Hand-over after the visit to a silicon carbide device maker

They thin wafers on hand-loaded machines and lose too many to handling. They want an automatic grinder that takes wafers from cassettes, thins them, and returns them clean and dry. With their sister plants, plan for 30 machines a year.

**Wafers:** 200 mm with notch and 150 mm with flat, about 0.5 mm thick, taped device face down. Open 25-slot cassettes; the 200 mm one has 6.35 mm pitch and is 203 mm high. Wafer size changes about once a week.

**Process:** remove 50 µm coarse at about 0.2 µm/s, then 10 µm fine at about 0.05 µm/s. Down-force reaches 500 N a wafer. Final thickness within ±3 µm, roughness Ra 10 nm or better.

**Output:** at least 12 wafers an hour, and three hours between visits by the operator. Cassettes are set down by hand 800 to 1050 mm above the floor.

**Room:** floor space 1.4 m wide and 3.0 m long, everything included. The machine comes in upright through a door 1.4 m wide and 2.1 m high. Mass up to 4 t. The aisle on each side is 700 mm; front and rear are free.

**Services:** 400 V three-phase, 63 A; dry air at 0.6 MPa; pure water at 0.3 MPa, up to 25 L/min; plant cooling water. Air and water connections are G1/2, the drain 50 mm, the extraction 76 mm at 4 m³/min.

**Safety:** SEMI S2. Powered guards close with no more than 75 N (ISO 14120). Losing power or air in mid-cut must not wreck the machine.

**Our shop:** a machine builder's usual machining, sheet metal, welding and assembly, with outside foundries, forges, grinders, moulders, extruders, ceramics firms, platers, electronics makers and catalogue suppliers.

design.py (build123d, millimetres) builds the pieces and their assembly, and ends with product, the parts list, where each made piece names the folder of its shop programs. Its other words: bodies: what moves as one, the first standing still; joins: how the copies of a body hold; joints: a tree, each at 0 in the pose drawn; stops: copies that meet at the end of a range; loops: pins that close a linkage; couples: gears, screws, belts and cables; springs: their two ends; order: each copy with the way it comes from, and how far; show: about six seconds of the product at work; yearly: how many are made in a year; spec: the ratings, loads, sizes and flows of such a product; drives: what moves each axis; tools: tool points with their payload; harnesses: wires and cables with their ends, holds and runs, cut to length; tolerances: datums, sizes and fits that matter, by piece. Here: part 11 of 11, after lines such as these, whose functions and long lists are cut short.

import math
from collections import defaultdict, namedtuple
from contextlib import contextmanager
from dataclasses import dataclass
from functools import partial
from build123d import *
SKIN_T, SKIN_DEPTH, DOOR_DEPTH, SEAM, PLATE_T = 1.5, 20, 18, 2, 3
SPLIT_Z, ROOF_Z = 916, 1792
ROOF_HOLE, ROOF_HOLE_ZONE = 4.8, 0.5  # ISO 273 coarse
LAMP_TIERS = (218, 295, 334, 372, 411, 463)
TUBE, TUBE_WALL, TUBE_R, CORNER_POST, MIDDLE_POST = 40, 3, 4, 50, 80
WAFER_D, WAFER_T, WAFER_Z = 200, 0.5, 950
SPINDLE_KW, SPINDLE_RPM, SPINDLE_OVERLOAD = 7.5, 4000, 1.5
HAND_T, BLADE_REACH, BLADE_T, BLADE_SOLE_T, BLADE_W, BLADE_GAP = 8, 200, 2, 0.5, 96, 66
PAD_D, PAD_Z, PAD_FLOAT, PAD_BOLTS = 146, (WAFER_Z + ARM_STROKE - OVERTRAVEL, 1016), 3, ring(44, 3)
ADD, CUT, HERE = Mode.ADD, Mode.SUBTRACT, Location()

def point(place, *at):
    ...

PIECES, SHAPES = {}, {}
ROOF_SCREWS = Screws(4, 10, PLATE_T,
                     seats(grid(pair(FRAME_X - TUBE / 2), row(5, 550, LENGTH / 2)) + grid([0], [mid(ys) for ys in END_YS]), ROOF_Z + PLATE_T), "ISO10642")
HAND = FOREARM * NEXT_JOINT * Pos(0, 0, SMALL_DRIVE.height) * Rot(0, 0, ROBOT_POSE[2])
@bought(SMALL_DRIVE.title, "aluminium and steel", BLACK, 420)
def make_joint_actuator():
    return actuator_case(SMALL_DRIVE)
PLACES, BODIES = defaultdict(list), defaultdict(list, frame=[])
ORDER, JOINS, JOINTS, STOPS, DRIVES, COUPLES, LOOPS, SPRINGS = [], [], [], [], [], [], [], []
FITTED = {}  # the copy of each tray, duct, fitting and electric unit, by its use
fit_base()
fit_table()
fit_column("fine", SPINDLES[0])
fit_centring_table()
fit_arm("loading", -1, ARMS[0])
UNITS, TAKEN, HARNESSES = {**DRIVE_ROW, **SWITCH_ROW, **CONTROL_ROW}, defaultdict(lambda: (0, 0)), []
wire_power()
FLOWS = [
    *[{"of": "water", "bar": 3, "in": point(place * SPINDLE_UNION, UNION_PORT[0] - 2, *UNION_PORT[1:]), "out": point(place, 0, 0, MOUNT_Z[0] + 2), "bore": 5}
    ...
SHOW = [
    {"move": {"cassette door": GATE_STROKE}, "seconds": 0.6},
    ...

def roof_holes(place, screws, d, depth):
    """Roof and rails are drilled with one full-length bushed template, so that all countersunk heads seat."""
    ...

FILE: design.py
product = {
    "name": "Silicon carbide wafer thinning grinder",
    "yearly": 30,
    "spec": {
        "size": [None, None, ROOF_Z + PLATE_T + LAMP_TIERS[-1]],
        "grams": 3500000,
        "volts": 400, "watts": 20000, "wafer": WAFER_D, "rpm": SPINDLE_RPM,
        "mates": [["Chuck frame-1", "wafer chuck 200"], ["Cassette-1", "wafer slots 200"], [FITTED["water socket"], "G1/2"], [FITTED["air socket"], "G1/2"]],
        "loads": [{"on": "Chuck frame-2", "newtons": 500}],  # the wheel's thrust on silicon carbide
        "flows": FLOWS,
    },
    "pieces": PIECES, "bodies": BODIES, "joins": JOINS, "joints": JOINTS, "stops": STOPS,
    "loops": LOOPS, "couples": COUPLES, "springs": SPRINGS, "drives": DRIVES,
    "tolerances": {"Roof": roof_holes(HERE, ROOF_SCREWS.at, ROOF_HOLE, PLATE_T - 0.3),
                   "Top rail": roof_holes(PLACES["Top rail"][0], ROOF_SCREWS.at[:5], ROOF_SCREWS.d, PLATE_T + TUBE_WALL / 2)},
    "tools": [{"on": "Blade-1", "at": point(HAND, BLADE_REACH, 0, HAND_T + BLADE_T), "payload_kg": 0.1},
              *[{"on": f"Porous pad-{k}", "at": point(place, 0, 0, PAD_Z[0]), "payload_kg": 0.1} for k, place in enumerate(PLACES["Porous pad"], 1)]],
    "harnesses": [harness.words() for harness in HARNESSES],
    "order": ORDER, "show": SHOW,
}
